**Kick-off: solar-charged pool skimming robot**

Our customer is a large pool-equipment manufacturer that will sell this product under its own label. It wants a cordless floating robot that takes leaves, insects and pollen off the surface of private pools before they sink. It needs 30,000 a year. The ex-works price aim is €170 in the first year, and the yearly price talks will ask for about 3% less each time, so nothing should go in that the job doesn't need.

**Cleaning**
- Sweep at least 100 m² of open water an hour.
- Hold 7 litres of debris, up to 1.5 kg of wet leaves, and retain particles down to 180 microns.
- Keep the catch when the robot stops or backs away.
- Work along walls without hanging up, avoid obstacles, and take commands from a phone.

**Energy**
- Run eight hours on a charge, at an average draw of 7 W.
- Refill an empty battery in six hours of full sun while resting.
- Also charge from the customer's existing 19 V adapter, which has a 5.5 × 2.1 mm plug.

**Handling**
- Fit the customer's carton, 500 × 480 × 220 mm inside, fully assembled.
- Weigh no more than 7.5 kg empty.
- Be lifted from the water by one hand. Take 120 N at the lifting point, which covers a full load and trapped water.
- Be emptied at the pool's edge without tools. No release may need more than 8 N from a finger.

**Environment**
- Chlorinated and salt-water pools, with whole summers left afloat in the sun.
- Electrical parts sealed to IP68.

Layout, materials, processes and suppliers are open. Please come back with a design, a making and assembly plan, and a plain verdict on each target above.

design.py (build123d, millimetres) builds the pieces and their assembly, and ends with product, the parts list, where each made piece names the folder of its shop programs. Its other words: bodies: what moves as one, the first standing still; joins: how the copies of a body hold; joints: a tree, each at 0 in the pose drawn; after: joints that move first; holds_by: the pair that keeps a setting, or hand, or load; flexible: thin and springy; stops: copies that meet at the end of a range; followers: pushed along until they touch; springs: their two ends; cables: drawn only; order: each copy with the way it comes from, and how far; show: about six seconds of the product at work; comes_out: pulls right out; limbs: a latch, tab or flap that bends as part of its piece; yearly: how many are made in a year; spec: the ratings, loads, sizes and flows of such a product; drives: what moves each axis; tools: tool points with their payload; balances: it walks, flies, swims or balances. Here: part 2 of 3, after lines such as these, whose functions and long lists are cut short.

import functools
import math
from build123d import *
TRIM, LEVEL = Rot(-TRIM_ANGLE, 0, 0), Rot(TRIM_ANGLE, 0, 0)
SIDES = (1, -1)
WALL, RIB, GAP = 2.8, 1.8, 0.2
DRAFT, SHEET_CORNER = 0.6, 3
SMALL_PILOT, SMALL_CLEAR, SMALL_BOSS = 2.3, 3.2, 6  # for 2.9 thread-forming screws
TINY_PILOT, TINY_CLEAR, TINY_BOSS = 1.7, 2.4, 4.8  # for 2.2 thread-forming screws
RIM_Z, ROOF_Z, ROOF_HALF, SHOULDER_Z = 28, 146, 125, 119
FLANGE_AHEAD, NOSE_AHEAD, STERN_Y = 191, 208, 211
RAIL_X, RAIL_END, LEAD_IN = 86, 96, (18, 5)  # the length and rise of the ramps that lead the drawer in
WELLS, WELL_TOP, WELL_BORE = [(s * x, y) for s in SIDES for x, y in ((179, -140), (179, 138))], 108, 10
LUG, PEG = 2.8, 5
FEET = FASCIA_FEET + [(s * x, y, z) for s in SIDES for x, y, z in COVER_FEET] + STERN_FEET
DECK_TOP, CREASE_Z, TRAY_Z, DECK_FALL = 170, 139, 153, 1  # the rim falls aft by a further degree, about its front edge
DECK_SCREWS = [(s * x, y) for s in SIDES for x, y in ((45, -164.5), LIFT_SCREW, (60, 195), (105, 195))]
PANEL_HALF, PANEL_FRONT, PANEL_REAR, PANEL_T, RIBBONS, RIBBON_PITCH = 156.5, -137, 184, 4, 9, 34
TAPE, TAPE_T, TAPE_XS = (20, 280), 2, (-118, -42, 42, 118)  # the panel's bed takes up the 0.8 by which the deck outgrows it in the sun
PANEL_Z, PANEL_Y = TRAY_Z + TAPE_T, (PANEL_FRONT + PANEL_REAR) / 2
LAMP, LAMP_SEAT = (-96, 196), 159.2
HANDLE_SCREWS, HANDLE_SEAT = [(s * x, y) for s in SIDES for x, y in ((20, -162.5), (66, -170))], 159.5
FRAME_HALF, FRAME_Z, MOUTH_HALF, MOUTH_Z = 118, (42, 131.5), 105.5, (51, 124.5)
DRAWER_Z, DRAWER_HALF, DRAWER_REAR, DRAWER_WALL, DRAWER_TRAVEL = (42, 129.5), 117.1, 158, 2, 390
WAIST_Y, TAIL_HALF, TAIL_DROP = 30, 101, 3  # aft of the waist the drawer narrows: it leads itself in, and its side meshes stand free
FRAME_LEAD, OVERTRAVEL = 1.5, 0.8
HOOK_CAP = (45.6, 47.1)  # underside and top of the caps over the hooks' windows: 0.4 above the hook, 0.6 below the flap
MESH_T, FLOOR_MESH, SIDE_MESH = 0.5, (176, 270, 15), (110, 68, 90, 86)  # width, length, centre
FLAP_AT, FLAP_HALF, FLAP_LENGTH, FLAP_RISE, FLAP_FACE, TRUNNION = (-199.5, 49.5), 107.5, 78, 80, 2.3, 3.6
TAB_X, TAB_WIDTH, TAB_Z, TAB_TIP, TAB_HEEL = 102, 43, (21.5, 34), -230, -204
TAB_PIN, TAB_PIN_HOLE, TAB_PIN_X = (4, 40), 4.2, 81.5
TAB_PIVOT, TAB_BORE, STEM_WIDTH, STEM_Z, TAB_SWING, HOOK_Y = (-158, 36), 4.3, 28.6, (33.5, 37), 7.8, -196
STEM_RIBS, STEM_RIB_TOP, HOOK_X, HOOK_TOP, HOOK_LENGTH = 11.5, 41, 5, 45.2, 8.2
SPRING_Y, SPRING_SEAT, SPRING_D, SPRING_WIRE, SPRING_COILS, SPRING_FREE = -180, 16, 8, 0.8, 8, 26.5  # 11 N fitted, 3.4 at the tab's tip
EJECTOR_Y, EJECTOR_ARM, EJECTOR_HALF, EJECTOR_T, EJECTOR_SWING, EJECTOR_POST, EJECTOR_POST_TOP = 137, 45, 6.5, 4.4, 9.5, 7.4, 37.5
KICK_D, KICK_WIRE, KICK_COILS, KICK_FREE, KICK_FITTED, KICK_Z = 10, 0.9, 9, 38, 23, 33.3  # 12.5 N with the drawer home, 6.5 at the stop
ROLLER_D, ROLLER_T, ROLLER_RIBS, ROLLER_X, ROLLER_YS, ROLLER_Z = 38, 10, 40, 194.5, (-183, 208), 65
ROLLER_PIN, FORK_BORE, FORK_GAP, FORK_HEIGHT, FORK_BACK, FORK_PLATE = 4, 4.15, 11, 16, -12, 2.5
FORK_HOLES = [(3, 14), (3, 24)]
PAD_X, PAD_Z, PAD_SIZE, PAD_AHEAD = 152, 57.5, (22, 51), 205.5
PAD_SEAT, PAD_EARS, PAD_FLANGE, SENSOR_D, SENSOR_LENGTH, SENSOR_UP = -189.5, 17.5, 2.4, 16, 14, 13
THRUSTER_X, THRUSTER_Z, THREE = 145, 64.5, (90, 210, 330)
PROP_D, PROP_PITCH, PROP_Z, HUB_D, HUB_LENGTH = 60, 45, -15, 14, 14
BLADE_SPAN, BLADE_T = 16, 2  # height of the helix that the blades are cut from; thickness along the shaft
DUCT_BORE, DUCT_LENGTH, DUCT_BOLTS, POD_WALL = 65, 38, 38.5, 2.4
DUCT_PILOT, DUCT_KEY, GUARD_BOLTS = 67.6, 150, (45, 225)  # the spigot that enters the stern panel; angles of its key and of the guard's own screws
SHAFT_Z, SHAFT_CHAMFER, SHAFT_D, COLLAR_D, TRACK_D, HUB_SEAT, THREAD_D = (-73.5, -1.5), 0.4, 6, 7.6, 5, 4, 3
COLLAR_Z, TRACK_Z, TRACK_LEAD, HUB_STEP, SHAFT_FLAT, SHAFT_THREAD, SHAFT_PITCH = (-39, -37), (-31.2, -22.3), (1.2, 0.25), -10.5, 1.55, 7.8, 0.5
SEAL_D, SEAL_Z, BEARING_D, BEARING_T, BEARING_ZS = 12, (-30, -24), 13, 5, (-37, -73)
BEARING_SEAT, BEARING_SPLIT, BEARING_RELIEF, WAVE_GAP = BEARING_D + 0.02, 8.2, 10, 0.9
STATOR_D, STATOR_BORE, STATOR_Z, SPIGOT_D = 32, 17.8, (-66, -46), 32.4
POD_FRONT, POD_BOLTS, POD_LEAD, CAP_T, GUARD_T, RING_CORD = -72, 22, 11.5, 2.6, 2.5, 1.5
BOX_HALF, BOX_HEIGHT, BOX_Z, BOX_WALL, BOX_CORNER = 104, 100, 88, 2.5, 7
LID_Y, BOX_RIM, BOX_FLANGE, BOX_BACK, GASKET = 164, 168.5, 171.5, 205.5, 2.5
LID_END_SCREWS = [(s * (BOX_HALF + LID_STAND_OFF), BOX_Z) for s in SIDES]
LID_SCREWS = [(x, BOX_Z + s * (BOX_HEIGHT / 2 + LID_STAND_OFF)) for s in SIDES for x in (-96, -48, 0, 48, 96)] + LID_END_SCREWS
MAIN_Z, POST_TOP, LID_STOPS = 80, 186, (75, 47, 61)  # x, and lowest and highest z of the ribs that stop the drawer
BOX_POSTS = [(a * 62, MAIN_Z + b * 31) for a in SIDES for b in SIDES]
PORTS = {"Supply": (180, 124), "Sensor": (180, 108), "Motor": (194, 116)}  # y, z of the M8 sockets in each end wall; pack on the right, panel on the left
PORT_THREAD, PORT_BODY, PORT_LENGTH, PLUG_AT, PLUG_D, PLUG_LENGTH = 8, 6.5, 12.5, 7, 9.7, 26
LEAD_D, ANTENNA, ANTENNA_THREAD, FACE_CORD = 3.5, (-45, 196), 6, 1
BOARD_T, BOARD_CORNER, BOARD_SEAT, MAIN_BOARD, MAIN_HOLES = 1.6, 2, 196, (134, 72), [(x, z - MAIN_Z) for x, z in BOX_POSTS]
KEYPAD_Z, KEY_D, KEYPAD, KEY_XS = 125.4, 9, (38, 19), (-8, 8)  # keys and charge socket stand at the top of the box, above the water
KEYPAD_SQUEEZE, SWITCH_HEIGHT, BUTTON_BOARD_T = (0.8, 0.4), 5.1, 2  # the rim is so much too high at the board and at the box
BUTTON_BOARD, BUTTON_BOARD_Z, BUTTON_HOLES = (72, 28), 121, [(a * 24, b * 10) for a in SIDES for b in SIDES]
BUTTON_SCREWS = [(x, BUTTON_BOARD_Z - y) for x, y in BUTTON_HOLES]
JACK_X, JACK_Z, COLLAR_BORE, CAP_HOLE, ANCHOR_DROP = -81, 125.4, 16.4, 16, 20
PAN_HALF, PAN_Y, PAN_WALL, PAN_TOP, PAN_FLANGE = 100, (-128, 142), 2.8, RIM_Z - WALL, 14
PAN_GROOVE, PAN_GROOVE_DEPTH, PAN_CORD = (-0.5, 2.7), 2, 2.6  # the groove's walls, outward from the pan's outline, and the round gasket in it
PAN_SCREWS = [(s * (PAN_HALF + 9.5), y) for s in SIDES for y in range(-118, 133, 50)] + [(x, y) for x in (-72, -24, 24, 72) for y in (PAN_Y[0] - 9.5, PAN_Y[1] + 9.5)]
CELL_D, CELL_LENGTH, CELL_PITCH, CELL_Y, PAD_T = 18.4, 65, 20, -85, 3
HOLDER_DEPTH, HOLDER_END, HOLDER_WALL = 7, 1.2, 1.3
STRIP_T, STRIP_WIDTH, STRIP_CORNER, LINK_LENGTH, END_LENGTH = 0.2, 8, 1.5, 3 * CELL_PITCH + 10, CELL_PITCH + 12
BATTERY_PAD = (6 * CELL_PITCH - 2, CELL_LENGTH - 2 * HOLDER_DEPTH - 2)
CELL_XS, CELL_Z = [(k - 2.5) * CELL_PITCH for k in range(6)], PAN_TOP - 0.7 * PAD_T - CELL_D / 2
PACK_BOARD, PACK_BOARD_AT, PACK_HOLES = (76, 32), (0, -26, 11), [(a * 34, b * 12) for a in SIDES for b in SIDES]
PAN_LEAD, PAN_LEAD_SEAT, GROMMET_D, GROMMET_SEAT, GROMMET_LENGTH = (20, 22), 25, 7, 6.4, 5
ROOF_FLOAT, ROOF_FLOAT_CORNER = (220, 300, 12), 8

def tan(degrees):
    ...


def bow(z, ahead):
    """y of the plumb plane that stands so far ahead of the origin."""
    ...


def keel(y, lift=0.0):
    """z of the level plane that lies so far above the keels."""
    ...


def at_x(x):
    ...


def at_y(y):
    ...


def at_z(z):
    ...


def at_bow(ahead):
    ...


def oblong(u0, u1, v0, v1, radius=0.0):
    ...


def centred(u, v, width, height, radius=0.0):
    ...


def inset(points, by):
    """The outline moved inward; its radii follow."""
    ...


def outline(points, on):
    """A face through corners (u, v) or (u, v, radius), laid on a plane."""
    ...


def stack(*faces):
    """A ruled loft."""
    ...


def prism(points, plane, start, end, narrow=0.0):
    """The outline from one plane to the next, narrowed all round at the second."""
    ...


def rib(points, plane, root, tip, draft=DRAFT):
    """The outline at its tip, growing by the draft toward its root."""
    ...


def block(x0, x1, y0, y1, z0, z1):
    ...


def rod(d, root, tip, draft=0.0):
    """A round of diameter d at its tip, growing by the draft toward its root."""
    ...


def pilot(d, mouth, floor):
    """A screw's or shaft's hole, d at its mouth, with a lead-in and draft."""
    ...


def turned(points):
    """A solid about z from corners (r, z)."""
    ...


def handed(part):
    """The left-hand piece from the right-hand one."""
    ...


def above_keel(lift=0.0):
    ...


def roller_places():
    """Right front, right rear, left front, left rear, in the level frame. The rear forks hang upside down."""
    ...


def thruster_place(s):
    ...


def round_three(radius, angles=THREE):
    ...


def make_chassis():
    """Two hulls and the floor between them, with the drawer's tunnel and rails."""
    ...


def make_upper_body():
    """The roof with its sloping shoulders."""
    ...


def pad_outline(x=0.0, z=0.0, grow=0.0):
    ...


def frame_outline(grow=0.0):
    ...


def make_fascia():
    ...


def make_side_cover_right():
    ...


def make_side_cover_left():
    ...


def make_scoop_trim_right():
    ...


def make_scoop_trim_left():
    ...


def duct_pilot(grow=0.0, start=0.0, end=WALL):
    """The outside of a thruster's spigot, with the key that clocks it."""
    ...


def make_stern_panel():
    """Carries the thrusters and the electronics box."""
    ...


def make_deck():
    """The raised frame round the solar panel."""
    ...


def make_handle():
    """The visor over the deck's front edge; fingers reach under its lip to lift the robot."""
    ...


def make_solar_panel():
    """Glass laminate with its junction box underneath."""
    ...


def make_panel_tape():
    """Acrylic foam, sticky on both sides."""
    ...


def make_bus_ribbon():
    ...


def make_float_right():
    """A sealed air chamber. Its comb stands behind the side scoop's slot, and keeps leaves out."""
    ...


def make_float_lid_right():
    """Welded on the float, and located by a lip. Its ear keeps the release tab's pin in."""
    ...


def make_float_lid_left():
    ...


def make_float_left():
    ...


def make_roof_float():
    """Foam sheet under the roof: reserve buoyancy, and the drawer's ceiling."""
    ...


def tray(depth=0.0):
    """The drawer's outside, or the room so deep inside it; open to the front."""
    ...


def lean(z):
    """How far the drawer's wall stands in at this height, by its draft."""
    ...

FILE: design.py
def tail_ramp():
    """What is cut off the rim at the rear, so that it runs in under the roof."""
    z, y = DRAWER_Z[1], DRAWER_REAR - LEAD_IN[0]
    return prism([(y, z), (DRAWER_REAR, z - TAIL_DROP), (260, z - TAIL_DROP), (260, z + 5), (y, z + 5)], at_x, -200, 200)


def floor_mesh_place():
    return Pos(0, FLOOR_MESH[2], DRAWER_Z[0] + DRAWER_WALL - MESH_T)


def side_mesh_place(s):
    (y, z), slope = SIDE_MESH[2:], (DRAWER_HALF - TAIL_HALF) / (DRAWER_REAR - WAIST_Y)
    flank = Pos(s * (DRAWER_HALF - slope * (y - WAIST_Y)), y, z) * Rot(0, 0, s * math.degrees(math.atan(slope)))
    return flank * Pos(-s * (DRAWER_WALL + lean(z)), 0, 0) * Rot(0, s * (90 + DRAFT), 0) * Rot(0, 0, 90)


def side_windows(s, start=95, end=120):
    width, height, y, z = SIDE_MESH
    return [prism(centred(y + k * (width - 4) / 4, z, width / 2 - 8, height - 10, 3), at_x, s * start, s * end) for k in SIDES]


@functools.cache
def make_floor_mesh():
    with BuildPart() as mesh:
        with BuildSketch():
            RectangleRounded(*FLOOR_MESH[:2], SHEET_CORNER)
        extrude(amount=MESH_T)
    return mesh.part


@functools.cache
def make_side_mesh():
    with BuildPart() as mesh:
        with BuildSketch():
            RectangleRounded(*SIDE_MESH[:2], SHEET_CORNER)
        extrude(amount=MESH_T)
    return mesh.part


@functools.cache
def make_drawer():
    """The tray, moulded over its 180 micron mesh. It holds 7.1 litres to the rim, but 6.6 with the flap shut."""
    floor, (y, z) = DRAWER_Z[0] + DRAWER_WALL, FLAP_AT
    meshes = [floor_mesh_place() * make_floor_mesh(), *(side_mesh_place(s) * make_side_mesh() for s in SIDES)]
    with BuildPart() as drawer:
        add(tray())
        add(tray(DRAWER_WALL), mode=Mode.SUBTRACT)
        add(prism(oblong(-130, 130, 30, 140), at_bow, NOSE_AHEAD - WALL, -260), mode=Mode.INTERSECT)
        add(tail_ramp(), mode=Mode.SUBTRACT)
        with BuildSketch(Plane.XY.offset(floor)):
            with Locations((0, FLOOR_MESH[2])):
                with GridLocations(42, 53, 4, 5):
                    RectangleRounded(37, 47, 4)
        extrude(amount=-DRAWER_WALL, mode=Mode.SUBTRACT)
        for s in SIDES:  # the tabs' hooks catch here, under closed caps
            length, (under, top) = HOOK_LENGTH + 2 * OVERTRAVEL, HOOK_CAP
            window = centred(s * TAB_X, HOOK_Y - length / 2, 15, length)
            add(rib(inset(window, under - top), at_z, floor - 1, top))
            add(prism(window, at_z, DRAWER_Z[0] - 1, under, 0.05), mode=Mode.SUBTRACT)
        add([*side_windows(1), *side_windows(-1)], mode=Mode.SUBTRACT)
        add(meshes, mode=Mode.SUBTRACT)
        for s in SIDES:  # cradles for the flap
            add(rib(oblong(s * (FLAP_HALF + 3), s * 114.8, y - 4.2, y + 4.2), at_z, floor - 0.5, z + 2.2))
            r = TRUNNION / 2 + 0.15
            add(prism([(y - r, z - r, r - 0.05), (y + r, z - r, r - 0.05), (y + r + 0.1, z + 3), (y - r - 0.1, z + 3)], at_x, s * FLAP_HALF, s * 113.6), mode=Mode.SUBTRACT)
    return drawer.part


def throat(wall=0.0):
    points = inset(oblong(-MOUTH_HALF, MOUTH_HALF, *MOUTH_Z, 3), -wall)
    return prism(points, at_y, -230, -185, 45 * tan(DRAFT))


def behind_flap():
    """All that lies behind the face of the shut flap."""
    return Pos(0, *FLAP_AT) * Rot(FLAP_RISE, 0, 0) * block(-130, 130, -40, 120, -80, FLAP_FACE)


@functools.cache
def make_mouth_frame():
    """The drawer's front. The rear edge of its throat is the flap's seat."""
    back, (y, z) = NOSE_AHEAD - WALL, FLAP_AT
    aft = prism(oblong(-130, 130, 30, 140), at_bow, back + 1, 150)
    mouth = oblong(-MOUTH_HALF, MOUTH_HALF, *MOUTH_Z, 3)
    with BuildPart() as frame:
        lead_in = oblong(0.8 - FRAME_HALF, FRAME_HALF - 0.8, FRAME_Z[0], FRAME_Z[1] - FRAME_LEAD, 5)
        add(stack(outline(lead_in, at_bow(back)), outline(frame_outline(), at_bow(back + FRAME_LEAD)), outline(frame_outline(), at_bow(NOSE_AHEAD - 0.6)),
                  outline(frame_outline(-1), at_bow(NOSE_AHEAD + 0.4))))
        add((throat(2.2) & aft) - behind_flap())
        for s in SIDES:  # lips that locate the tray, and fingers that shut the flap's cradles
            edge = [(DRAWER_HALF - DRAWER_WALL - 0.15 - lean(v), v) for v in (56, 127)]
            add(prism([(s * u, v) for u, v in (*edge, *((u - RIB, v) for u, v in reversed(edge)))], at_bow, back + 1, back - 2.8))
            add(rib(oblong(s * (FLAP_HALF + 2.6), s * 113.6, z + 2.6, z + 5), at_y, -222, y + 4) & aft)
        add([throat(), prism(inset(mouth, -2.4), at_bow, NOSE_AHEAD + 0.5, NOSE_AHEAD - 2.2, 2.9)], mode=Mode.SUBTRACT)
    return frame.part


@functools.cache
def make_flap():
    """A weir, lighter than water. The inflow lays it down; at rest its lip floats at the surface; going astern the backflow shuts it on the throat."""
    foot = DRAWER_Z[0] + DRAWER_WALL - FLAP_AT[1]
    with BuildPart() as flap:
        with BuildSketch(Plane.XY.offset(FLAP_FACE)):
            with Locations((0, FLAP_LENGTH / 2)):
                RectangleRounded(2 * FLAP_HALF, FLAP_LENGTH, 1)
        extrude(amount=-FLAP_FACE)
        Cylinder(TRUNNION / 2, 2 * 113.2, rotation=(0, 90, 0))
        add(rib(centred(0, FLAP_LENGTH - 2, 2 * RAIL_X, 1.3), at_z, 0.5, foot, 1))
        add([rib(oblong(x - 0.6, x + 0.6, 6, FLAP_LENGTH - 2), at_z, 0.5, -3, 1) for x in range(-80, 81, 40)])
    return flap.part


@functools.cache
def make_release_tab():
    """Pressed down, it draws its hook out of the drawer's floor. The ramp under the drawer presses it down as that goes home."""  # drawn about its pivot
    y0, z0 = TAB_PIVOT
    tip, heel, hook, stem = TAB_TIP - y0, TAB_HEEL - y0, HOOK_Y - y0, STEM_WIDTH
    low, top, under, over, rib_top, hook_top = (z - z0 for z in (*TAB_Z, *STEM_Z, STEM_RIB_TOP, HOOK_TOP))
    paddle = oblong(-TAB_WIDTH / 2, TAB_WIDTH / 2, tip, heel, 4)
    with BuildPart() as tab:
        add(stack(outline(paddle, at_z(low)), outline(inset(paddle, 0.3), at_z(top - 2.5)), outline(inset(paddle, 1), at_z(top - 0.8)), outline(inset(paddle, 2.6), at_z(top))))
        add(prism(inset(paddle, 2.4), at_z, low, top - 2.6, 0.3), mode=Mode.SUBTRACT)
        arm = [(heel - 3, top - 1), (heel - 1, top - 1), (heel - 1, low), (heel, low), (heel + 0.2, under), (0, under), (0, over), (heel - 2.9, over)]
        add(prism(arm, at_x, -stem, stem) & prism(centred(0, -30, stem, 80), at_z, low, over, 0.2))
        Cylinder(4, stem, rotation=(0, 90, 0))
        xs = [s * x for s in SIDES for x in (HOOK_X, STEM_RIBS)]
        add([rib(oblong(x - 1.1, x + 1.1, heel - 2.6, -2), at_z, over - 1, rib_top) for x in xs])
        add([rib(oblong(x - 0.75, x + 0.75, tip + 2, heel - 2), at_z, top - 2, low + 2) for x in xs])
        ramp = [(hook - HOOK_LENGTH + 0.1, over - 1), (hook, over - 1), (hook - 0.1, hook_top), (hook - 1.5, hook_top), (hook - HOOK_LENGTH + 0.2, rib_top)]
        add([prism(ramp, at_x, x - 3, x + 3) & rib(centred(x, hook - 4, 2.6, 12), at_z, -1, 10) for x in (-HOOK_X, HOOK_X)])
        add(rod(4, (0, SPRING_Y - y0, under + 1), (0, SPRING_Y - y0, under - 3), 8))
        Cylinder(TAB_BORE / 2, stem, rotation=(0, 90, 0), mode=Mode.SUBTRACT)
    return tab.part


@functools.cache
def make_tab_spring():
    return make_ring(SPRING_D - 2 * SPRING_WIRE, SPRING_D, STEM_Z[0] - SPRING_SEAT)


def ejector_hood(wall=0.0):
    """The room for the spring's end under the ejector's hood, or the outside of its cup."""
    x, r = -EJECTOR_ARM, KICK_D / 2 + 0.8
    return rib(oblong(x - r - wall, x + r + wall, -4 if wall else -20, 1.5 * wall), at_z, RIM_Z + 0.3, KICK_Z + KICK_D / 2 + 0.4 + wall)


@functools.cache
def make_ejector():
    """The spring pushes one arm aft, and the finger on the other pushes the drawer's back forward."""  # drawn about its post
    low, top, x, half = RIM_Z + 0.3, 49, EJECTOR_ARM, EJECTOR_HALF
    face, roof_z = DRAWER_REAR - lean(top) - EJECTOR_Y, KICK_Z + KICK_D / 2 + 0.4
    arms = [(6.5 - x, -3.5), (-30, -half), (x + half, -half, 4), (x + half, face + 3.4), (x - half, face + 3.4), (x - half, half, 4), (6.5 - x, half)]
    with BuildPart() as ejector:
        add(rib(arms, at_z, low, low + EJECTOR_T))
        add(rod(EJECTOR_POST + 4, (0, 0, low), (0, 0, EJECTOR_POST_TOP - 0.3), 1))
        add([rib(oblong(x - 4, x + 4, face, face + 3, 1.2), at_z, low + 1, top), rib(oblong(x - 1, x + 1, face - 9, face + 1), at_z, low + 1, DRAWER_Z[0] - 3)])
        add([ejector_hood(2), prism(oblong(-x - 5, 5 - x, -16, -2, 1), at_z, roof_z, roof_z + 2)])
        add([ejector_hood(), pilot(EJECTOR_POST + 0.4, (0, 0, low), (0, 0, EJECTOR_POST_TOP))], mode=Mode.SUBTRACT)
    return ejector.part


@functools.cache
def make_ejector_spring():
    return make_ring(KICK_D - 2 * KICK_WIRE, KICK_D, KICK_FITTED)


# ---------------------------------------------------------------- guide rollers and sensor pads

def hub_profile(bore):
    h, r = ROLLER_T / 2, ROLLER_D / 2 - 3.5
    half = [(bore + 0.3, h + 0.2), (4, h + 0.2), (4.2, 1.3), (r - 2.2, 1.3), (r - 2, h), (r, h), (r + 0.1, 1), (r + 1.2, 0.9)]
    return [(bore + 0.1, -h + 0.1), (bore, h - 0.1), *half, *((x, -z) for x, z in reversed(half))]


@functools.cache
def make_roller_hub():
    with BuildPart() as hub:
        with BuildSketch(Plane.XZ):
            Polygon(*hub_profile(ROLLER_PIN / 2 + 0.12), align=None)
        revolve(axis=Axis.Z)
    return hub.part


@functools.cache
def make_roller_tread():
    h, r, hub = ROLLER_T / 2, ROLLER_D / 2, make_roller_hub()
    with BuildPart() as tread:
        with BuildSketch(Plane.XZ):
            Polygon((r - 4, -h), (r - 1.6, -h), (r - 0.3, 1.6 - h), (r, 0), (r - 0.3, h - 1.6), (r - 1.6, h), (r - 4, h), align=None)
        revolve(axis=Axis.Z)
        with PolarLocations(r, ROLLER_RIBS, start_angle=180 / ROLLER_RIBS):
            Cylinder(0.8, ROLLER_T, mode=Mode.SUBTRACT)
        add(hub, mode=Mode.SUBTRACT)
    return tread.part


@functools.cache
def make_roller_fork_right():
    """Screwed to the inside of the side cover, and backed by ribs against knocks."""
    h, g, nose_r, back = FORK_HEIGHT / 2, FORK_GAP / 2, 4.4, ROLLER_D / 2 + 1.5
    channel = [(-8, g + 0.2), (back + 0.2, g + 0.2), (back + 0.2, -g - 0.2), (-8, -g - 0.2), (-8, 0.15 - h), (back + 2.4, 0.15 - h), (back + 2.4, h - 0.15), (-8, h - 0.15)]
    with BuildPart() as fork:
        add(rib(channel, at_x, FORK_BACK, nose_r + 1))
        arm = [(FORK_BACK, -nose_r - 0.3), (nose_r + 1.2, -nose_r, nose_r), (-0.5, back), (-0.5, back + 4), (FORK_BACK, back + 4)]
        add(prism(arm, at_z, -h - 1, h + 1), mode=Mode.INTERSECT)
        add(prism([(-2.5, h - 1), (back, h - 1), (8, 29, 4), (-2.5, 29, 4)], at_x, FORK_BACK, FORK_BACK + FORK_PLATE))
        add([rod(SMALL_CLEAR, (FORK_BACK, y, z), (0, y, z)) for y, z in FORK_HOLES], mode=Mode.SUBTRACT)
        Cylinder(FORK_BORE / 2, FORK_HEIGHT + 1, mode=Mode.SUBTRACT)
    return fork.part


@functools.cache
def make_roller_fork_left():
    return handed(make_roller_fork_right())


def pad_face(back=0.0):
    """The pad's plumb front, from the middle of its seat."""
    return lambda x, z: (x, bow(PAD_Z + z, PAD_AHEAD - back) - PAD_SEAT, z)


def sensor_place():
    return Pos(pad_face(1.6)(0, SENSOR_UP)) * LEVEL * Rot(-90, 0, 0)


@functools.cache
def make_sensor_pad():
    """The oval window over an ultrasonic sensor."""
    with BuildPart() as pad:
        add(stack(outline(pad_outline(grow=0.3), at_y(0)), outline(pad_outline(), pad_face(2.5)), outline(pad_outline(grow=-0.7), pad_face(0.8)), outline(pad_outline(grow=-2.2), pad_face())))
        with BuildSketch(Plane.XZ):
            SlotOverall(PAD_SIZE[1] + 3, PAD_SIZE[0] + 3, rotation=90)
            SlotCenterToCenter(2 * PAD_EARS, 7)
            with GridLocations(2 * PAD_EARS, 0, 2, 1):
                Circle(SMALL_CLEAR / 2, mode=Mode.SUBTRACT)
        extrude(amount=-PAD_FLANGE)
        add(stack(outline(pad_outline(grow=-1.6), at_y(PAD_FLANGE)), outline(pad_outline(grow=-2), pad_face(1.6))), mode=Mode.SUBTRACT)
    return pad.part


@functools.cache
def make_sensor():
    with BuildPart() as sensor:
        Cylinder(SENSOR_D / 2, SENSOR_LENGTH, align=(Align.CENTER, Align.CENTER, Align.MIN))
        chamfer(sensor.edges().filter_by(GeomType.CIRCLE), 0.6)
    return sensor.part


# ---------------------------------------------------------------- thrusters

def pod_envelope(inside=0.0):
    """The cone that the struts' leading edges lie on, from the duct's mouth to the pod's."""
    return turned([(0, 0), (DUCT_BORE / 2 + 1, 0), (DUCT_BORE / 2 - 0.42 - inside, -DUCT_LENGTH), (POD_BOLTS + 3.9 - inside, -58), (POD_BOLTS + 3.6 - inside, POD_FRONT + inside), (0, POD_FRONT + inside)])


def pod_room():
    """The dry side: bearing seat, stator seat and the O-ring's step."""
    r, seat, (front, back) = STATOR_D / 2 + 0.02, BEARING_SEAT / 2, STATOR_Z
    ring, shoulder = SPIGOT_D / 2 + 0.8 * RING_CORD, BEARING_ZS[0] + BEARING_T
    return turned([(0, shoulder), (seat, shoulder), (seat, BEARING_ZS[0]), (seat + 0.5, BEARING_ZS[0] - 0.6), (r - 1.5, back + 1.5), (r - 1.5, back), (r, back),
                   (SPIGOT_D / 2 + 0.05, POD_FRONT + 2.6), (r + 0.5, POD_FRONT + 2.2), (ring, POD_FRONT + 2.2), (ring, POD_FRONT + 0.4), (ring + 0.3, POD_FRONT), (0, POD_FRONT)])


@functools.cache
def make_thruster_housing():
    """Duct, three struts and the motor pod in one moulding."""
    bore, r, nose_z = DUCT_BORE / 2, STATOR_D / 2 + POD_WALL, SEAL_Z[1]
    with BuildPart() as housing:
        with BuildSketch(Plane.XZ):
            Polygon((bore, 0), (bore + POD_WALL, 0), (bore + POD_WALL - 0.5, -DUCT_LENGTH), (bore - 0.5, -DUCT_LENGTH), align=None)
            Polygon((0, nose_z), (8.4, nose_z), (9.2, -35.5), (r, STATOR_Z[1] + 1.5), (r + 0.3, POD_FRONT + 5), (r + 1.2, POD_FRONT + 4), (r + 1.3, POD_FRONT), (0, POD_FRONT), align=None)
        revolve(axis=Axis.Z)
        add([(Rot(0, 0, a) * rib(oblong(7, bore + 1, -0.8, 0.8), at_z, POD_FRONT, -29)) & pod_envelope() for a in THREE])
        add([rod(6.2, (x, y, POD_FRONT), (x, y, POD_FRONT + 11), 1) for x, y in round_three(POD_BOLTS)])
        add([rod(6.2, (x, y, 0), (x, y, -11), 1) for x, y in round_three(DUCT_BOLTS, THREE + GUARD_BOLTS)])
        add([Rot(0, 0, a) * rib(oblong(bore + 1, DUCT_BOLTS - 2, -1.4, 1.4), at_z, 0, -10.5) for a in THREE + GUARD_BOLTS])
        add(duct_pilot(end=WALL - GAP) & turned([(bore, 0), (bore + 4, 0), (bore + 4, 1.6), (DUCT_PILOT / 2, 2), (bore + 0.9, WALL - GAP), (bore + 0.05, WALL - GAP)]))
        seal = turned([(0, nose_z), (SEAL_D / 2 + 0.4, nose_z), (SEAL_D / 2, nose_z - 0.5), (SEAL_D / 2, SEAL_Z[0]), (BEARING_RELIEF / 2, SEAL_Z[0]), (BEARING_RELIEF / 2, -33), (0, -33)])
        add([pod_room(), seal], mode=Mode.SUBTRACT)
        add([pilot(SMALL_PILOT, (x, y, POD_FRONT), (x, y, POD_FRONT + 9)) for x, y in round_three(POD_BOLTS)], mode=Mode.SUBTRACT)
        add([pilot(SMALL_PILOT, (x, y, 0), (x, y, -9)) for x, y in round_three(DUCT_BOLTS, THREE + GUARD_BOLTS)], mode=Mode.SUBTRACT)
    return housing.part


@functools.cache
def make_pod_cap():
    """Holds the front bearing, which slides in its seat on a wave washer, and seals the lead."""
    r, seat, face, low = STATOR_D / 2, BEARING_SEAT / 2, POD_FRONT - CAP_T, BEARING_ZS[1]
    top, floor, end = low + BEARING_T, low - WAVE_GAP, STATOR_Z[0] - 0.3
    with BuildPart() as cap:
        with BuildSketch(Plane.XZ):
            Polygon((0, low - 3.5), (7.5, low - 3.5), (8.6, face), (r + 3.7, face), (r + 3.7, POD_FRONT), (SPIGOT_D / 2, POD_FRONT), (SPIGOT_D / 2, POD_FRONT + 2), (r, POD_FRONT + 2.3), (r - 0.04, end - 0.6), (r - 0.5, end),
                    (r - 1.7, end), (r - 1.9, POD_FRONT), (seat + 2.2, POD_FRONT), (seat + 2.1, top + 0.4), (seat + 0.4, top + 0.4), (seat, top), (seat, floor), (4.6, floor), (4.5, low - 1.5), (0, low - 1.5), align=None)
        revolve(axis=Axis.Z)
        add([rod(1.2, (x, y, POD_FRONT + 1), (x, y, end - 0.7), DRAFT) for x, y in round_three(SPIGOT_D / 2 - 0.62)])  # ribs centre the spigot
        with BuildSketch(Plane.XY.offset(face)):
            with Locations(*round_three(POD_BOLTS)):
                Circle(3.4)
        extrude(amount=CAP_T)
        add(rod(GROMMET_D + 3, (0, POD_LEAD, face + 0.5), (0, POD_LEAD, face - GROMMET_LENGTH), 1))
        add([rod(GROMMET_SEAT, (0, POD_LEAD, face - GROMMET_LENGTH), (0, POD_LEAD, face)), rod(4.2, (0, POD_LEAD, face), (0, POD_LEAD, POD_FRONT)),
             *(rod(SMALL_CLEAR, (x, y, face), (x, y, POD_FRONT)) for x, y in round_three(POD_BOLTS))], mode=Mode.SUBTRACT)
    return cap.part


def shaft_profile(stock=0.0):
    """Radius and z, from the front end to the collar and on to the thread's end. stock is what the turned seats keep for grinding."""
    (z0, z1), c, (taper, drop) = SHAFT_Z, SHAFT_CHAMFER, TRACK_LEAD
    seat, collar, track, hub, thread = SHAFT_D / 2 + stock, COLLAR_D / 2, TRACK_D / 2 + stock, HUB_SEAT / 2, THREAD_D / 2
    return [(SHAFT_D / 2 - c, z0), (seat, z0 + c + stock), (seat, COLLAR_Z[0]), (collar, COLLAR_Z[0]), (collar, COLLAR_Z[1]), (seat, COLLAR_Z[1]),
            (seat, TRACK_Z[0] - 0.5), (track, TRACK_Z[0]), (track, TRACK_Z[1] - taper * (1 + stock / drop)), (TRACK_D / 2 - drop, TRACK_Z[1]),
            (hub, TRACK_Z[1]), (hub, HUB_STEP), (thread, HUB_STEP), (thread, z1 - c), (thread - c, z1)]


@functools.cache
def make_propeller_shaft():
    """The bearings' seats are ground to k5, and the seal's track is plunge ground. A flat drives the propeller."""
    with BuildPart() as shaft:
        with BuildSketch(Plane.XZ):
            Polygon((0, SHAFT_Z[0]), *shaft_profile(), (0, SHAFT_Z[1]), align=None)
        revolve(axis=Axis.Z)
        add(block(-HUB_SEAT, HUB_SEAT, SHAFT_FLAT, HUB_SEAT, TRACK_Z[1] + 1, HUB_STEP), mode=Mode.SUBTRACT)
    return shaft.part


def helicoid(below, above, reach):
    """The layer between two right-hand screw surfaces, so far below and above the blade's middle."""
    turn = 360 * BLADE_SPAN / PROP_PITCH
    a, b = (math.radians(-turn / 2 + 360 * z / PROP_PITCH) for z in (-above, below))
    spot = lambda r, t: (r * math.cos(t), r * math.sin(t), PROP_Z - BLADE_SPAN / 2)
    inner, mid = HUB_D / 2 - 1.5, (a + b) / 2
    foot = Face(Wire([Edge.make_line(spot(inner, a), spot(reach, a)), Edge.make_three_point_arc(*(spot(reach, t) for t in (a, mid, b))),
                      Edge.make_line(spot(reach, b), spot(inner, b)), Edge.make_three_point_arc(*(spot(inner, t) for t in (b, mid, a)))]))
    return Solid.extrude_linear_with_rotation(foot, (0, 0, PROP_Z - BLADE_SPAN / 2), (0, 0, BLADE_SPAN), turn)


def blade_plan():
    tip = PROP_D / 2
    return prism([(4, -2.8), (21, -17, 8), (tip + 2.5, 0, 13), (21, 17, 8), (4, 2.8)], at_z, PROP_Z - 20, PROP_Z + 20)


@functools.cache
def make_propeller_right():
    front, back = PROP_Z - HUB_LENGTH / 2, PROP_Z + HUB_LENGTH / 2
    blade = helicoid(BLADE_T / 2, BLADE_T / 2, PROP_D / 2 + 3) & blade_plan()
    flat = rib(oblong(-3, 3, SHAFT_FLAT + 0.12, 3), at_z, HUB_STEP, TRACK_Z[1] + 1.4, 0.5)
    bore = pilot(HUB_SEAT + 0.35, (0, 0, front), (0, 0, HUB_STEP)) - flat  # its floor is clamped between the shaft's step and the nut
    with BuildPart() as propeller:
        with PolarLocations(0, 3):
            add(blade)
        add(rod(HUB_D, (0, 0, front), (0, 0, back), DRAFT))
        add([bore, rod(THREAD_D + 0.1, (0, 0, HUB_STEP), (0, 0, back))], mode=Mode.SUBTRACT)
    return propeller.part


@functools.cache
def make_propeller_left():
    return handed(make_propeller_right())


@functools.cache
def make_propeller_guard():
    """No gap is wider than 8. Its deep spokes enter the duct and centre it. It has its own screws, and comes off without loosening the thruster."""
    r = DUCT_BORE / 2
    with BuildPart() as guard:
        with BuildSketch():
            for outer, inner in ((r + 3, r - 0.5), (24, 22), (14, 12), (4.5, 0)):
                Circle(outer)
                if inner:
                    Circle(inner, mode=Mode.SUBTRACT)
            with PolarLocations(r / 2 + 1, 6, start_angle=THREE[0]):
                Rectangle(r - 1, 2.4)
            with Locations(*round_three(DUCT_BOLTS - 0.5, GUARD_BOLTS)):
                Circle(4.3)
            with Locations(*round_three(DUCT_BOLTS, GUARD_BOLTS)):
                Circle(SMALL_CLEAR / 2, mode=Mode.SUBTRACT)
        extrude(amount=GUARD_T)
        add([Rot(0, 0, a) * rib(centred(0, 0, DUCT_BORE - 0.7, 2.1), at_z, 0, GAP - WALL, 2) for a in THREE])
    return guard.part


@functools.cache
def make_stator():
    with BuildPart() as stator:
        (z0, z1), r, bore = STATOR_Z, STATOR_D / 2, STATOR_BORE / 2
        add(turned([(bore + 1, z0), (r - 0.3, z0), (r, z0 + 0.3), (r, z1 - 0.3), (r - 0.3, z1), (bore + 1, z1), (bore, z1 - 2), (bore, z0 + 2)]))
    return stator.part

@functools.cache
def make_rotor():
    """Magnet ring on a sleeve, bonded to the shaft against its collar. The front bearing stops on the sleeve."""
    (z0, z1), bore, r = STATOR_Z, SHAFT_D / 2 + 0.02, STATOR_BORE / 2 - 0.4
    front, back, sleeve = BEARING_ZS[1] + BEARING_T, COLLAR_Z[0], COLLAR_D / 2 + 0.2
    with BuildPart() as rotor:
        add(turned([(bore, front), (sleeve, front), (sleeve, z0 + 2), (r, z0 + 2), (r, z1 - 2), (sleeve, z1 - 2), (sleeve, back), (bore, back)]))
    return rotor.part


@functools.cache
def make_shaft_seal():
    """Its rubber case is 0.2 over its bore. The propeller's hub keeps it from working out."""
    r, lip, t = SEAL_D / 2 + 0.1, TRACK_D / 2 - 0.1, SEAL_Z[1] - SEAL_Z[0]
    with BuildPart() as seal:
        add(turned([(lip, 0), (r, 0), (r, t), (r - 1.2, t), (r - 1.2, 1.8), (lip + 1.2, 1.8), (lip + 1.2, t - 1), (lip + 0.5, t - 1), (lip, t - 1.8), (lip + 0.5, 2), (lip, 0.5)]))
    return seal.part


# ---------------------------------------------------------------- electronics box and battery

def box_outline(grow=0.0):
    return inset(centred(0, BOX_Z, 2 * BOX_HALF, BOX_HEIGHT, BOX_CORNER), -grow)


def box_lean(y):
    return (y - BOX_FLANGE) * tan(DRAFT)


def box_body(depth=0.0):
    return stack(*(outline(box_outline(-depth - box_lean(y)), at_y(y)) for y in (BOX_RIM, BOX_BACK - depth)))


def port_place(s, y, z):
    """On the inside of an end wall; z points out through it."""
    return Pos(s * (BOX_HALF - box_lean(y)), y, z) * Rot(0, 0, s * DRAFT) * Rot(0, s * 90, 0) * Pos(0, 0, -BOX_WALL)


def port_holes(s, start=BOX_HALF - 5, end=BOX_HALF + 1):
    return [rod(PORT_THREAD + 0.3, (s * start, y, z), (s * end, y, z)) for y, z in PORTS.values()]


def antenna_place():
    """z points out of the top wall."""
    return Pos(*ANTENNA, BOX_Z + BOX_HEIGHT / 2 - box_lean(ANTENNA[1])) * Rot(-DRAFT, 0, 0)


def antenna_hole(top=BOX_Z + BOX_HEIGHT / 2 + 1):
    return rod(ANTENNA_THREAD + 0.3, (*ANTENNA, BOX_Z + BOX_HEIGHT / 2 - 5), (*ANTENNA, top))


@functools.cache
def make_box():
    floor, stand = BOX_BACK - BOX_WALL, STERN_Y - WALL
    with BuildPart() as box:
        add(box_body())
        add(box_body(BOX_WALL), mode=Mode.SUBTRACT)
        for x, z in LID_SCREWS:
            web = centred(x - math.copysign(1.5, x), z, 9, 2.6) if (x, z) in LID_END_SCREWS else centred(x, z - math.copysign(4, z - BOX_Z), 2.6, 4)
            add([rod(SMALL_BOSS - 0.2, (x, BOX_FLANGE, z), (x, BOX_FLANGE + 10.5, z), DRAFT), rib(web, at_y, BOX_FLANGE, BOX_FLANGE + 10)])
        add([rod(6.4, (x, floor + 1, z), (x, end, z), DRAFT) for x, z in BOX_POSTS for end in (POST_TOP, stand)])
        add([rod(TINY_BOSS, (x, floor + 1, z), (x, BOARD_SEAT, z), 1) for x, z in BUTTON_SCREWS])
        add([rib(centred(0, MAIN_Z + s * 15, 116, 1.5), at_y, floor + 1, floor - 6) for s in SIDES])
        fences = [centred(0, KEYPAD_Z - KEYPAD[1] / 2 - 0.85, 20, 1.5), *(centred(s * (KEYPAD[0] / 2 + 0.85), KEYPAD_Z - 2, 1.5, 6) for s in SIDES)]
        add([rib(points, at_y, floor + 1, floor - 3) for points in fences])  # with the top wall, they locate the keypad
        add(rod(COLLAR_BORE + 3.8, (JACK_X, BOX_BACK - 1, JACK_Z), (JACK_X, stand, JACK_Z), DRAFT))
        add([rod(COLLAR_BORE, (JACK_X, stand, JACK_Z), (JACK_X, BOX_BACK, JACK_Z), DRAFT), rod(PORT_THREAD + 0.2, (JACK_X, floor, JACK_Z), (JACK_X, BOX_BACK, JACK_Z))], mode=Mode.SUBTRACT)
        add([rod(KEY_D + 0.8, (x, floor, KEYPAD_Z), (x, BOX_BACK, KEYPAD_Z)) for x in KEY_XS] + port_holes(1) + port_holes(-1) + [antenna_hole()], mode=Mode.SUBTRACT)
        add([pilot(SMALL_PILOT, (x, BOX_FLANGE, z), (x, BOX_FLANGE + 8.5, z)) for x, z in LID_SCREWS], mode=Mode.SUBTRACT)
        add([pilot(SMALL_PILOT, (x, mouth, z), (x, end, z)) for x, z in BOX_POSTS for mouth, end in ((POST_TOP, POST_TOP + 8.8), (stand, stand - 11.2))], mode=Mode.SUBTRACT)
        add([pilot(TINY_PILOT, (x, BOARD_SEAT, z), (x, floor + 0.3, z)) for x, z in BUTTON_SCREWS], mode=Mode.SUBTRACT)
    return box.part


def ring(outer, inner, y0, y1):
    return prism(box_outline(outer), at_y, y0, y1) - prism(box_outline(inner), at_y, y0, y1)


@functools.cache
def make_box_lid():
    """The box's rim is a tongue that enters the lid's groove and squeezes the gasket by a fifth."""
    floor, flange = LID_Y + BOX_WALL, BOX_FLANGE - BOX_WALL
    with BuildPart() as lid:
        add(rib(box_outline(2.3), at_y, BOX_FLANGE, LID_Y, 1))
        add(prism(centred(0, BOX_Z, 2 * BOX_HALF + 5, BOX_HEIGHT + 18, 6), at_y, flange, BOX_FLANGE))
        add([prism(centred(x - math.copysign(2, x), z, 11.4, 16, 3), at_y, flange, BOX_FLANGE) for x, z in LID_END_SCREWS])
        x, low, high = LID_STOPS
        add([rib(oblong(s * x - 1, s * x + 1, low, high), at_y, LID_Y + 1, DRAWER_REAR - lean(high) + OVERTRAVEL, 1) for s in SIDES])
        add(rib(box_outline(0.3), at_y, BOX_FLANGE, floor, 1), mode=Mode.SUBTRACT)
        add(rib(box_outline(-BOX_WALL - 0.4), at_y, floor, BOX_FLANGE, 1) - rib(box_outline(-BOX_WALL - 2), at_y, BOX_FLANGE, floor, 1))
        add([rod(SMALL_CLEAR, (x, flange, z), (x, BOX_FLANGE, z)) for x, z in LID_SCREWS], mode=Mode.SUBTRACT)
    return lid.part


@functools.cache
def make_lid_gasket():
    floor = LID_Y + BOX_WALL
    with BuildPart() as gasket:
        add(ring(-0.2, 0.2 - BOX_WALL, floor, floor + GASKET))
    return gasket.part


def pan_outline(grow=0.0):
    return inset(oblong(-PAN_HALF, PAN_HALF, *PAN_Y, 10), -grow)


def pan_body(depth=0.0):
    return prism(pan_outline(-depth), at_z, PAN_TOP, -25, 1.5) & above_keel(0.5 + depth)


@functools.cache
def make_battery_pan():
    """Screwed under the chassis's floor, which is its lid. The air in it is the third float."""
    (px, py, pz), half, end = PACK_BOARD_AT, 3 * CELL_PITCH + 2, CELL_LENGTH / 2 + HOLDER_END + 0.1
    inner, outer = (prism(pan_outline(wall), at_z, PAN_TOP, PAN_TOP - PAN_GROOVE_DEPTH) for wall in PAN_GROOVE)
    with BuildPart() as pan:
        add(pan_body())
        add([prism(pan_outline(PAN_FLANGE), at_z, PAN_TOP, PAN_TOP - WALL), prism(pan_outline(5), at_z, PAN_TOP, PAN_TOP - 4.2, 0.2)])
        add([pan_body(PAN_WALL), outer - inner], mode=Mode.SUBTRACT)
        saddles = [rib(centred(0, CELL_Y + s * 18, 2 * half, 1.5), at_z, -20, CELL_Z - 3.5) for s in SIDES]
        saddles = [saddle - [rod(CELL_D, (x, -130, CELL_Z), (x, -40, CELL_Z)) for x in CELL_XS] for saddle in saddles]
        stops = [rib(centred(0, CELL_Y + s * (end + 0.9), 2 * half, 1.5), at_z, -20, CELL_Z - STRIP_WIDTH / 2 - 0.8) for s in SIDES]
        ribs = [rib(oblong(x - 0.8, x + 0.8, PAN_Y[0], 100), at_z, -20, PAN_TOP - 6) for x in (-68, 68)]
        posts = [rod(TINY_BOSS, (px + x, py + y, -20), (px + x, py + y, pz), DRAFT) for x, y in PACK_HOLES]
        add([part & pan_body(1) for part in saddles + stops + ribs + posts])
        add([pilot(TINY_PILOT, (px + x, py + y, pz), (px + x, py + y, keel(py + y, 3.5))) for x, y in PACK_HOLES], mode=Mode.SUBTRACT)
        add([rod(SMALL_CLEAR, (x, y, PAN_TOP - WALL), (x, y, PAN_TOP)) for x, y in PAN_SCREWS], mode=Mode.SUBTRACT)
    return pan.part


@functools.cache
def make_pan_gasket():
    """A round cord, soft enough for the pan's flange and the chassis's floor to keep it squeezed between the screws."""
    path = outline(pan_outline(sum(PAN_GROOVE) / 2), at_z(PAN_TOP - PAN_GROOVE_DEPTH + PAN_CORD / 2)).outer_wire()
    with BuildPart() as gasket:
        with BuildSketch(Plane(path @ 0, z_dir=path % 0)):
            Circle(PAN_CORD / 2)
        sweep(path=path)
    return gasket.part


def flat_piece(width, height, radius, thickness, holes=(), hole_d=0.0):
    with BuildPart() as piece:
        with BuildSketch():
            RectangleRounded(width, height, radius)
            if holes:
                with Locations(*holes):
                    Circle(hole_d / 2, mode=Mode.SUBTRACT)
        extrude(amount=thickness)
    return piece.part


@functools.cache
def make_battery_pad():
    return flat_piece(*BATTERY_PAD, SHEET_CORNER, PAD_T)


@functools.cache
def make_cell_holder():
    """Two of them make a block of the cells, whose strips lie in the slot and are welded in the open. The cells' ends lie at z = 0, and z points outward."""
    bore = CELL_D + 0.15
    with BuildPart() as holder:
        add([rod(bore + 2 * HOLDER_WALL, (x, 0, -HOLDER_DEPTH), (x, 0, HOLDER_END), DRAFT) for x in CELL_XS])
        add([rod(bore, (x, 0, -HOLDER_DEPTH), (x, 0, 0), DRAFT) for x in CELL_XS], mode=Mode.SUBTRACT)
        add(block(-4 * CELL_PITCH, 4 * CELL_PITCH, -STRIP_WIDTH / 2 - GAP, STRIP_WIDTH / 2 + GAP, 0, HOLDER_END), mode=Mode.SUBTRACT)
    return holder.part


@functools.cache
def make_link_strip():
    return flat_piece(LINK_LENGTH, STRIP_WIDTH, STRIP_CORNER, STRIP_T)


@functools.cache
def make_end_strip():
    return flat_piece(END_LENGTH, STRIP_WIDTH, STRIP_CORNER, STRIP_T)


@functools.cache
def make_main_board():
    return flat_piece(*MAIN_BOARD, BOARD_CORNER, BOARD_T, MAIN_HOLES, SMALL_CLEAR)


@functools.cache
def make_button_board():
    return flat_piece(*BUTTON_BOARD, BOARD_CORNER, BUTTON_BOARD_T, BUTTON_HOLES, TINY_CLEAR)


@functools.cache
def make_protection_board():
    return flat_piece(*PACK_BOARD, BOARD_CORNER, BOARD_T, PACK_HOLES, TINY_CLEAR)


@functools.cache
def make_keypad():
    """Translucent silicone, 40 Shore A; z points aft. The button board squeezes its rim against the box by 15%, and the pushers then stand 0.5 off the switches."""
    under, over = KEYPAD_SQUEEZE
    web, keys = under + BOX_BACK - BOX_WALL - BOARD_SEAT, [(x, 0) for x in KEY_XS]
    pusher, tip = under + SWITCH_HEIGHT + 0.5 + over, under + STERN_Y + 1 - BOARD_SEAT
    with BuildPart() as keypad:
        with BuildSketch():
            RectangleRounded(*KEYPAD, 5)
        extrude(amount=web + over)
        with BuildSketch():
            RectangleRounded(KEYPAD[0] - 5, KEYPAD[1] - 5, 2.5)
        extrude(amount=web - 0.7, mode=Mode.SUBTRACT)
        with BuildSketch(Plane.XY.offset(web)):
            RectangleRounded(KEYPAD[0] - 5, KEYPAD[1] - 5, 2.5)
        extrude(amount=over, mode=Mode.SUBTRACT)
        add([rod(KEY_D - 0.4, (x, y, web - 0.5), (x, y, tip), 1) + rod(4, (x, y, web), (x, y, pusher), 1) for x, y in keys])
    return keypad.part


@functools.cache
def make_charge_cap():
    """Keeps the sealed socket's pins dry. Its bead snaps behind the stern panel and seals in the box's collar; its strap has a barbed stud. z points aft from the panel."""
    with BuildPart() as cap:
        with BuildSketch():
            Circle(COLLAR_BORE / 2 + 3)
            with Locations((0, ANCHOR_DROP / 2)):
                SlotCenterToCenter(ANCHOR_DROP, 7, rotation=90)
            with Locations((0, -COLLAR_BORE / 2 - 3)):
                Circle(4)
        extrude(amount=1.8)
        neck, bead = CAP_HOLE / 2 - 0.2, COLLAR_BORE / 2 + 0.3
        add(turned([(4.5, 0), (4.6, -3.4), (6.4, -3.8), (6.5, -4.6), (neck - 0.2, -4.6), (bead, -3.8), (bead, -WALL - 0.2), (neck, 0.2 - WALL), (neck, 0)]))
        add(Pos(0, ANCHOR_DROP) * turned([(0, 0), (1.95, 0), (1.95, -WALL), (2.5, -WALL - 0.15), (2.5, -WALL - 0.6), (1.2, -WALL - 2), (0, -WALL - 2)]))
    return cap.part


# ---------------------------------------------------------------- standard parts

@functools.cache
def make_screw(d, length):
    """Pan-head thread-forming screw in A4 stainless, with its cross recess."""
    head, high = 1.9 * d, 0.83 * d
    with BuildPart() as screw:
        add(turned([(0, -length), (0.1 * d, -length), (d / 2, 0.8 * d - length), (d / 2, 0), (head / 2, 0), (head / 2, 0.55 * high), (0.33 * head, high), (0, high)]))
        add([block(-a, a, -b, b, 0.45 * high, high) for a, b in ((0.25 * head, 0.06 * head), (0.06 * head, 0.25 * head))], mode=Mode.SUBTRACT)
    return screw.part


@functools.cache
def make_flange_screw():
    with BuildPart() as screw:
        add([make_screw(2.9, 9.5), rod(10, (0, 0, 0), (0, 0, 0.7))])
    return screw.part


@functools.cache
def make_pin(d, length):
    with BuildPart() as pin:
        Cylinder(d / 2, length, align=(Align.CENTER, Align.CENTER, Align.MIN))
        chamfer(pin.edges().filter_by(GeomType.CIRCLE), d / 10)
    return pin.part


@functools.cache
def make_wave_washer():
    """Three waves, drawn a tenth into the cap and into the bearing's outer ring. It clings in its bore, and stays there while the cap is put on."""
    t, rise = 0.2, WAVE_GAP / 2
    edges = [Edge.make_spline([(r * math.cos(k * math.pi / 12), r * math.sin(k * math.pi / 12), rise * (1 + math.cos(k * math.pi / 4)) - t / 2) for k in range(24)], periodic=True) for r in (4.9, BEARING_SEAT / 2 + 0.04)]
    with BuildPart() as washer:
        add(Solid.extrude(Face.make_surface_from_curves(*edges), (0, 0, t)))
    return washer.part


@functools.cache
def make_ring(bore, outside, width):
    with BuildPart() as part:
        with BuildSketch():
            Circle(outside / 2)
            Circle(bore / 2, mode=Mode.SUBTRACT)
        extrude(amount=width)
    return part.part


@functools.cache
def make_nut(d, flats, height, collar=0.0):
    with BuildPart() as nut:
        with BuildSketch():
            RegularPolygon(flats / 2, 6, major_radius=False)
        extrude(amount=height)
        if collar:
            add(rod(0.8 * flats, (0, 0, height), (0, 0, height + collar), 15) - rod(d - 0.08, (0, 0, height), (0, 0, height + collar)))  # the nylon ring grips the thread
        add(rod(d, (0, 0, 0), (0, 0, height)), mode=Mode.SUBTRACT)
    return nut.part


@functools.cache
def make_o_ring(bore, cord):
    with BuildPart() as o_ring:
        Torus((bore + cord) / 2, cord / 2)
    return o_ring.part


def face_seal(d):
    """The flange round a thread of this size, and its groove, which squeezes an O-ring by a fifth."""
    r, wide, deep = d / 2, 1.25 * FACE_CORD, 0.8 * FACE_CORD
    return rod(d + 4.4, (0, 0, 0), (0, 0, 1.5)), turned(oblong(r, r + wide, 0, deep))


@functools.cache
def make_cell():
    r = CELL_D / 2
    with BuildPart() as cell:
        add(turned([(0, 0), (r - 0.4, 0), (r, 0.5), (r, 63.3), (r - 0.4, 63.8), (3.3, 63.8), (3.3, CELL_LENGTH), (0, CELL_LENGTH)]))
    return cell.part


@functools.cache
def make_port():
    """M8 panel socket to IEC 61076-2-104, potted, which goes in from the inside with its ready-made pigtail."""
    flange, groove = face_seal(PORT_THREAD)
    with BuildPart() as port:
        with BuildSketch():
            RegularPolygon(5, 6, major_radius=False)
        extrude(amount=-4)
        add([flange.mirror(Plane.XY), rod(PORT_THREAD, (0, 0, -PORT_BODY), (0, 0, PORT_LENGTH))])
        add([groove.mirror(Plane.XY), rod(5.6, (0, 0, PLUG_AT), (0, 0, PORT_LENGTH))], mode=Mode.SUBTRACT)
    return port.part


@functools.cache
def make_plug():
    """Keyed M8 plug, moulded on its lead; its knurled ring screws on to the socket."""
    r, grip_end = PLUG_D / 2, PORT_LENGTH - PLUG_AT
    with BuildPart() as plug:
        add(turned([(2.7, 0.5), (2.7, grip_end), (PORT_THREAD / 2, grip_end), (PORT_THREAD / 2, 0), (r, 0), (r, 9), (r - 0.6, 9.5), (r - 0.6, 19), (2.8, PLUG_LENGTH), (0, PLUG_LENGTH), (0, 0.5)]))
    return plug.part


@functools.cache
def make_antenna():
    """Stands clear of the water and the solar cells, in the deck's hollow rear rim."""
    r, (flange, groove) = ANTENNA_THREAD / 2, face_seal(ANTENNA_THREAD)
    with BuildPart() as antenna:
        with BuildSketch():
            RegularPolygon(4.5, 6, major_radius=False)
        extrude(amount=4)
        add([flange, turned([(0, -7), (r, -7), (r, 1), (3.8, 1), (3.2, 21, 2), (0, 21)])])
        add(groove, mode=Mode.SUBTRACT)
    return antenna.part


@functools.cache
def make_grommet(d, seat):
    """Three barbs hold it in its seat, which squeezes it on the lead by 15 to 20%."""
    r, bore = d / 2, LEAD_D / 2 - 0.05
    with BuildPart() as grommet:
        barbs = [point for k in range(3) for point in ((seat / 2, 1.5 * k - GROMMET_LENGTH), (r + 0.1, 1.5 * k + 1.3 - GROMMET_LENGTH))]
        add(turned([(bore, -GROMMET_LENGTH), *barbs, (seat / 2 + 0.1, 0), (r + 1.2, 0), (r + 1.2, 1.2), (bore, 1.2)]))
    return grommet.part


@functools.cache
def make_jack():
    """Potted, so that it is tight with its cap off; an O-ring lies under its flange."""
    flange, groove = face_seal(PORT_THREAD)
    with BuildPart() as jack:
        add([flange, turned([(0, -13), (3.25, -13), (3.25, -8), (PORT_THREAD / 2, -8), (PORT_THREAD / 2, 2), (0, 2)])])
        add([groove, turned([(0, 2), (2.8, 2), (2.8, -7), (1, -7), (1, 0.5), (0, 0.5)])], mode=Mode.SUBTRACT)
    return jack.part


@functools.cache
def make_lamp():
    with BuildPart() as lamp:
        add(turned([(0, 0), (1.9, 0), (1.9, 1), (1.5, 1), (1.5, 5.15, 1.45), (0, 5.15)]))
        add(block(-1.5, 1.5, -0.25, 0.25, -4, 0))
    return lamp.part


# ---------------------------------------------------------------- assembly

UP, AFT, FORE, DOWN = Rot(0, 0, 0), Rot(-90, 0, 0), Rot(90, 0, 0), Rot(180, 0, 0)  # the way that a part's z points
THRUSTERS = [TRIM * thruster_place(s) for s in SIDES]
ROLLERS = roller_places()
PADS = [TRIM * Pos(s * PAD_X, PAD_SEAT, PAD_Z) for s in SIDES]
FORK_SIDES = (1, 1, -1, -1)
STRIP_Y = CELL_LENGTH / 2
PORT_PLACES = {use: [TRIM * port_place(s, *at) for s in SIDES] for use, at in PORTS.items()}
ALL_PORTS = [place for places in PORT_PLACES.values() for place in places]
JACK = TRIM * Pos(JACK_X, BOX_BACK, JACK_Z) * AFT

if __name__ == "__main__":
    assembly = Compound(children=[
        TRIM * make_chassis(),  # Chassis-1
        TRIM * make_upper_body(),  # Upper body-1
        TRIM * make_fascia(),  # Fascia-1
        TRIM * make_stern_panel(),  # Stern panel-1
        TRIM * make_side_cover_right(),  # Side cover right-1
        TRIM * make_side_cover_left(),  # Side cover left-1
        TRIM * make_scoop_trim_right(),  # Scoop trim right-1
        TRIM * make_scoop_trim_left(),  # Scoop trim left-1
        TRIM * make_deck(),  # Deck-1
        TRIM * make_handle(),  # Handle-1
        TRIM * make_solar_panel(),  # Solar panel-1
        *[TRIM * Pos((k - RIBBONS // 2) * RIBBON_PITCH, PANEL_Y, PANEL_Z + PANEL_T) * make_bus_ribbon() for k in range(RIBBONS)],  # Bus ribbon
        *[TRIM * Pos(x, PANEL_Y, TRAY_Z) * make_panel_tape() for x in TAPE_XS],  # Panel tape
        TRIM * Pos(*LAMP, LAMP_SEAT - 1) * make_lamp(),  # Lamp-1
        TRIM * make_float_right(),  # Float right-1
        TRIM * make_float_left(),  # Float left-1
        TRIM * make_float_lid_right(),  # Float lid right-1
        TRIM * make_float_lid_left(),  # Float lid left-1
        TRIM * Pos(0, 0, ROOF_Z - WALL - ROOF_FLOAT[2]) * make_roof_float(),  # Roof float-1
        *[TRIM * Pos(x, y, z + LUG) * make_screw(2.9, 9.5) for x, y, z in FEET],  # Lug screw
        *[TRIM * Pos(x, y, WELL_TOP - WALL) * DOWN * make_screw(3.5, 13) for x, y in WELLS],  # Body screw
        *[TRIM * Pos(x, y, ROOF_Z - WALL) * DOWN * make_screw(3.5, 13) for x, y in DECK_SCREWS],  # Deck screw
        *[TRIM * Pos(x, y, HANDLE_SEAT - 2.5) * DOWN * make_screw(3.5, 13) for x, y in HANDLE_SCREWS],  # Handle screw

        TRIM * make_drawer(),  # Drawer-1
        TRIM * floor_mesh_place() * make_floor_mesh(),  # Floor mesh-1
        *[TRIM * side_mesh_place(s) * make_side_mesh() for s in SIDES],  # Side mesh
        TRIM * make_mouth_frame(),  # Mouth frame-1
        TRIM * Pos(0, *FLAP_AT) * make_flap(),  # Flap-1
        *[TRIM * Pos(s * TAB_X, *TAB_PIVOT) * make_release_tab() for s in SIDES],  # Release tab
        *[TRIM * Pos(s * TAB_PIN_X, *TAB_PIVOT) * Rot(0, s * 90, 0) * make_pin(*TAB_PIN) for s in SIDES],  # Tab pin
        *[TRIM * Pos(s * TAB_X, SPRING_Y, SPRING_SEAT) * make_tab_spring() for s in SIDES],  # Tab spring
        TRIM * Pos(0, EJECTOR_Y) * make_ejector(),  # Ejector-1
        TRIM * Pos(-EJECTOR_ARM, EJECTOR_Y, KICK_Z) * FORE * make_ejector_spring(),  # Ejector spring-1
        TRIM * Pos(0, EJECTOR_Y, EJECTOR_POST_TOP) * make_flange_screw(),  # Ejector screw-1

        *[place * make_roller_hub() for place in ROLLERS],  # Roller hub
        *[place * make_roller_tread() for place in ROLLERS],  # Roller tread
        *[place * Pos(0, 0, -FORK_HEIGHT / 2) * make_pin(ROLLER_PIN, FORK_HEIGHT) for place in ROLLERS],  # Roller pin
        *[place * make_roller_fork_right() for place in ROLLERS[:2]],  # Roller fork right
        *[place * make_roller_fork_left() for place in ROLLERS[2:]],  # Roller fork left
        *[place * Pos(s * FORK_BACK, y, z) * Rot(0, -s * 90, 0) * make_screw(2.9, 9.5) for place, s in zip(ROLLERS, FORK_SIDES) for y, z in FORK_HOLES],  # Fork screw
        *[place * make_sensor_pad() for place in PADS],  # Sensor pad
        *[place * sensor_place() * make_sensor() for place in PADS],  # Ultrasonic sensor
        *[place * Pos(s * PAD_EARS, PAD_FLANGE, 0) * AFT * make_screw(2.9, 9.5) for place in PADS for s in SIDES],  # Pad screw

        *[place * make_thruster_housing() for place in THRUSTERS],  # Thruster housing
        *[place * make_pod_cap() for place in THRUSTERS],  # Pod cap
        *[place * Pos(0, 0, POD_FRONT + 1.2) * make_o_ring(STATOR_D, RING_CORD) for place in THRUSTERS],  # Pod O-ring
        *[place * Pos(x, y, POD_FRONT - CAP_T) * DOWN * make_screw(2.9, 9.5) for place in THRUSTERS for x, y in round_three(POD_BOLTS)],  # Cap screw
        *[place * make_stator() for place in THRUSTERS],  # Motor stator
        *[place * make_rotor() for place in THRUSTERS],  # Motor rotor
        *[place * make_propeller_shaft() for place in THRUSTERS],  # Propeller shaft
        *[place * Pos(0, 0, z) * make_ring(SHAFT_D, BEARING_SPLIT, BEARING_T) for place in THRUSTERS for z in BEARING_ZS],  # Bearing inner ring
        *[place * Pos(0, 0, z) * make_ring(BEARING_SPLIT + 0.05, BEARING_D, BEARING_T) for place in THRUSTERS for z in BEARING_ZS],  # Bearing outer ring
        *[place * Pos(0, 0, BEARING_ZS[1] - WAVE_GAP) * make_wave_washer() for place in THRUSTERS],  # Wave washer
        *[place * Pos(0, 0, SEAL_Z[0]) * make_shaft_seal() for place in THRUSTERS],  # Shaft seal
        THRUSTERS[0] * make_propeller_right(),  # Propeller right-1
        THRUSTERS[1] * make_propeller_left(),  # Propeller left-1
        *[place * Pos(0, 0, PROP_Z + HUB_LENGTH / 2) * make_nut(THREAD_D, 5.5, 2.4, 1.5) for place in THRUSTERS],  # Propeller nut
        *[place * Pos(0, 0, WALL) * make_propeller_guard() for place in THRUSTERS],  # Propeller guard
        *[place * Pos(x, y, WALL + GUARD_T) * make_screw(2.9, 13) for place in THRUSTERS for x, y in round_three(DUCT_BOLTS, GUARD_BOLTS)],  # Guard screw
        *[place * Pos(x, y, WALL) * make_screw(2.9, 9.5) for place in THRUSTERS for x, y in round_three(DUCT_BOLTS)],  # Thruster screw
        *[place * Pos(0, POD_LEAD, POD_FRONT - CAP_T - GROMMET_LENGTH) * DOWN * make_grommet(GROMMET_D, GROMMET_SEAT) for place in THRUSTERS],  # Lead seal

        TRIM * make_box(),  # Electronics box-1
        TRIM * make_box_lid(),  # Box lid-1
        TRIM * make_lid_gasket(),  # Lid gasket-1
        *[TRIM * Pos(x, BOX_FLANGE - BOX_WALL, z) * FORE * make_screw(2.9, 9.5) for x, z in LID_SCREWS],  # Lid screw
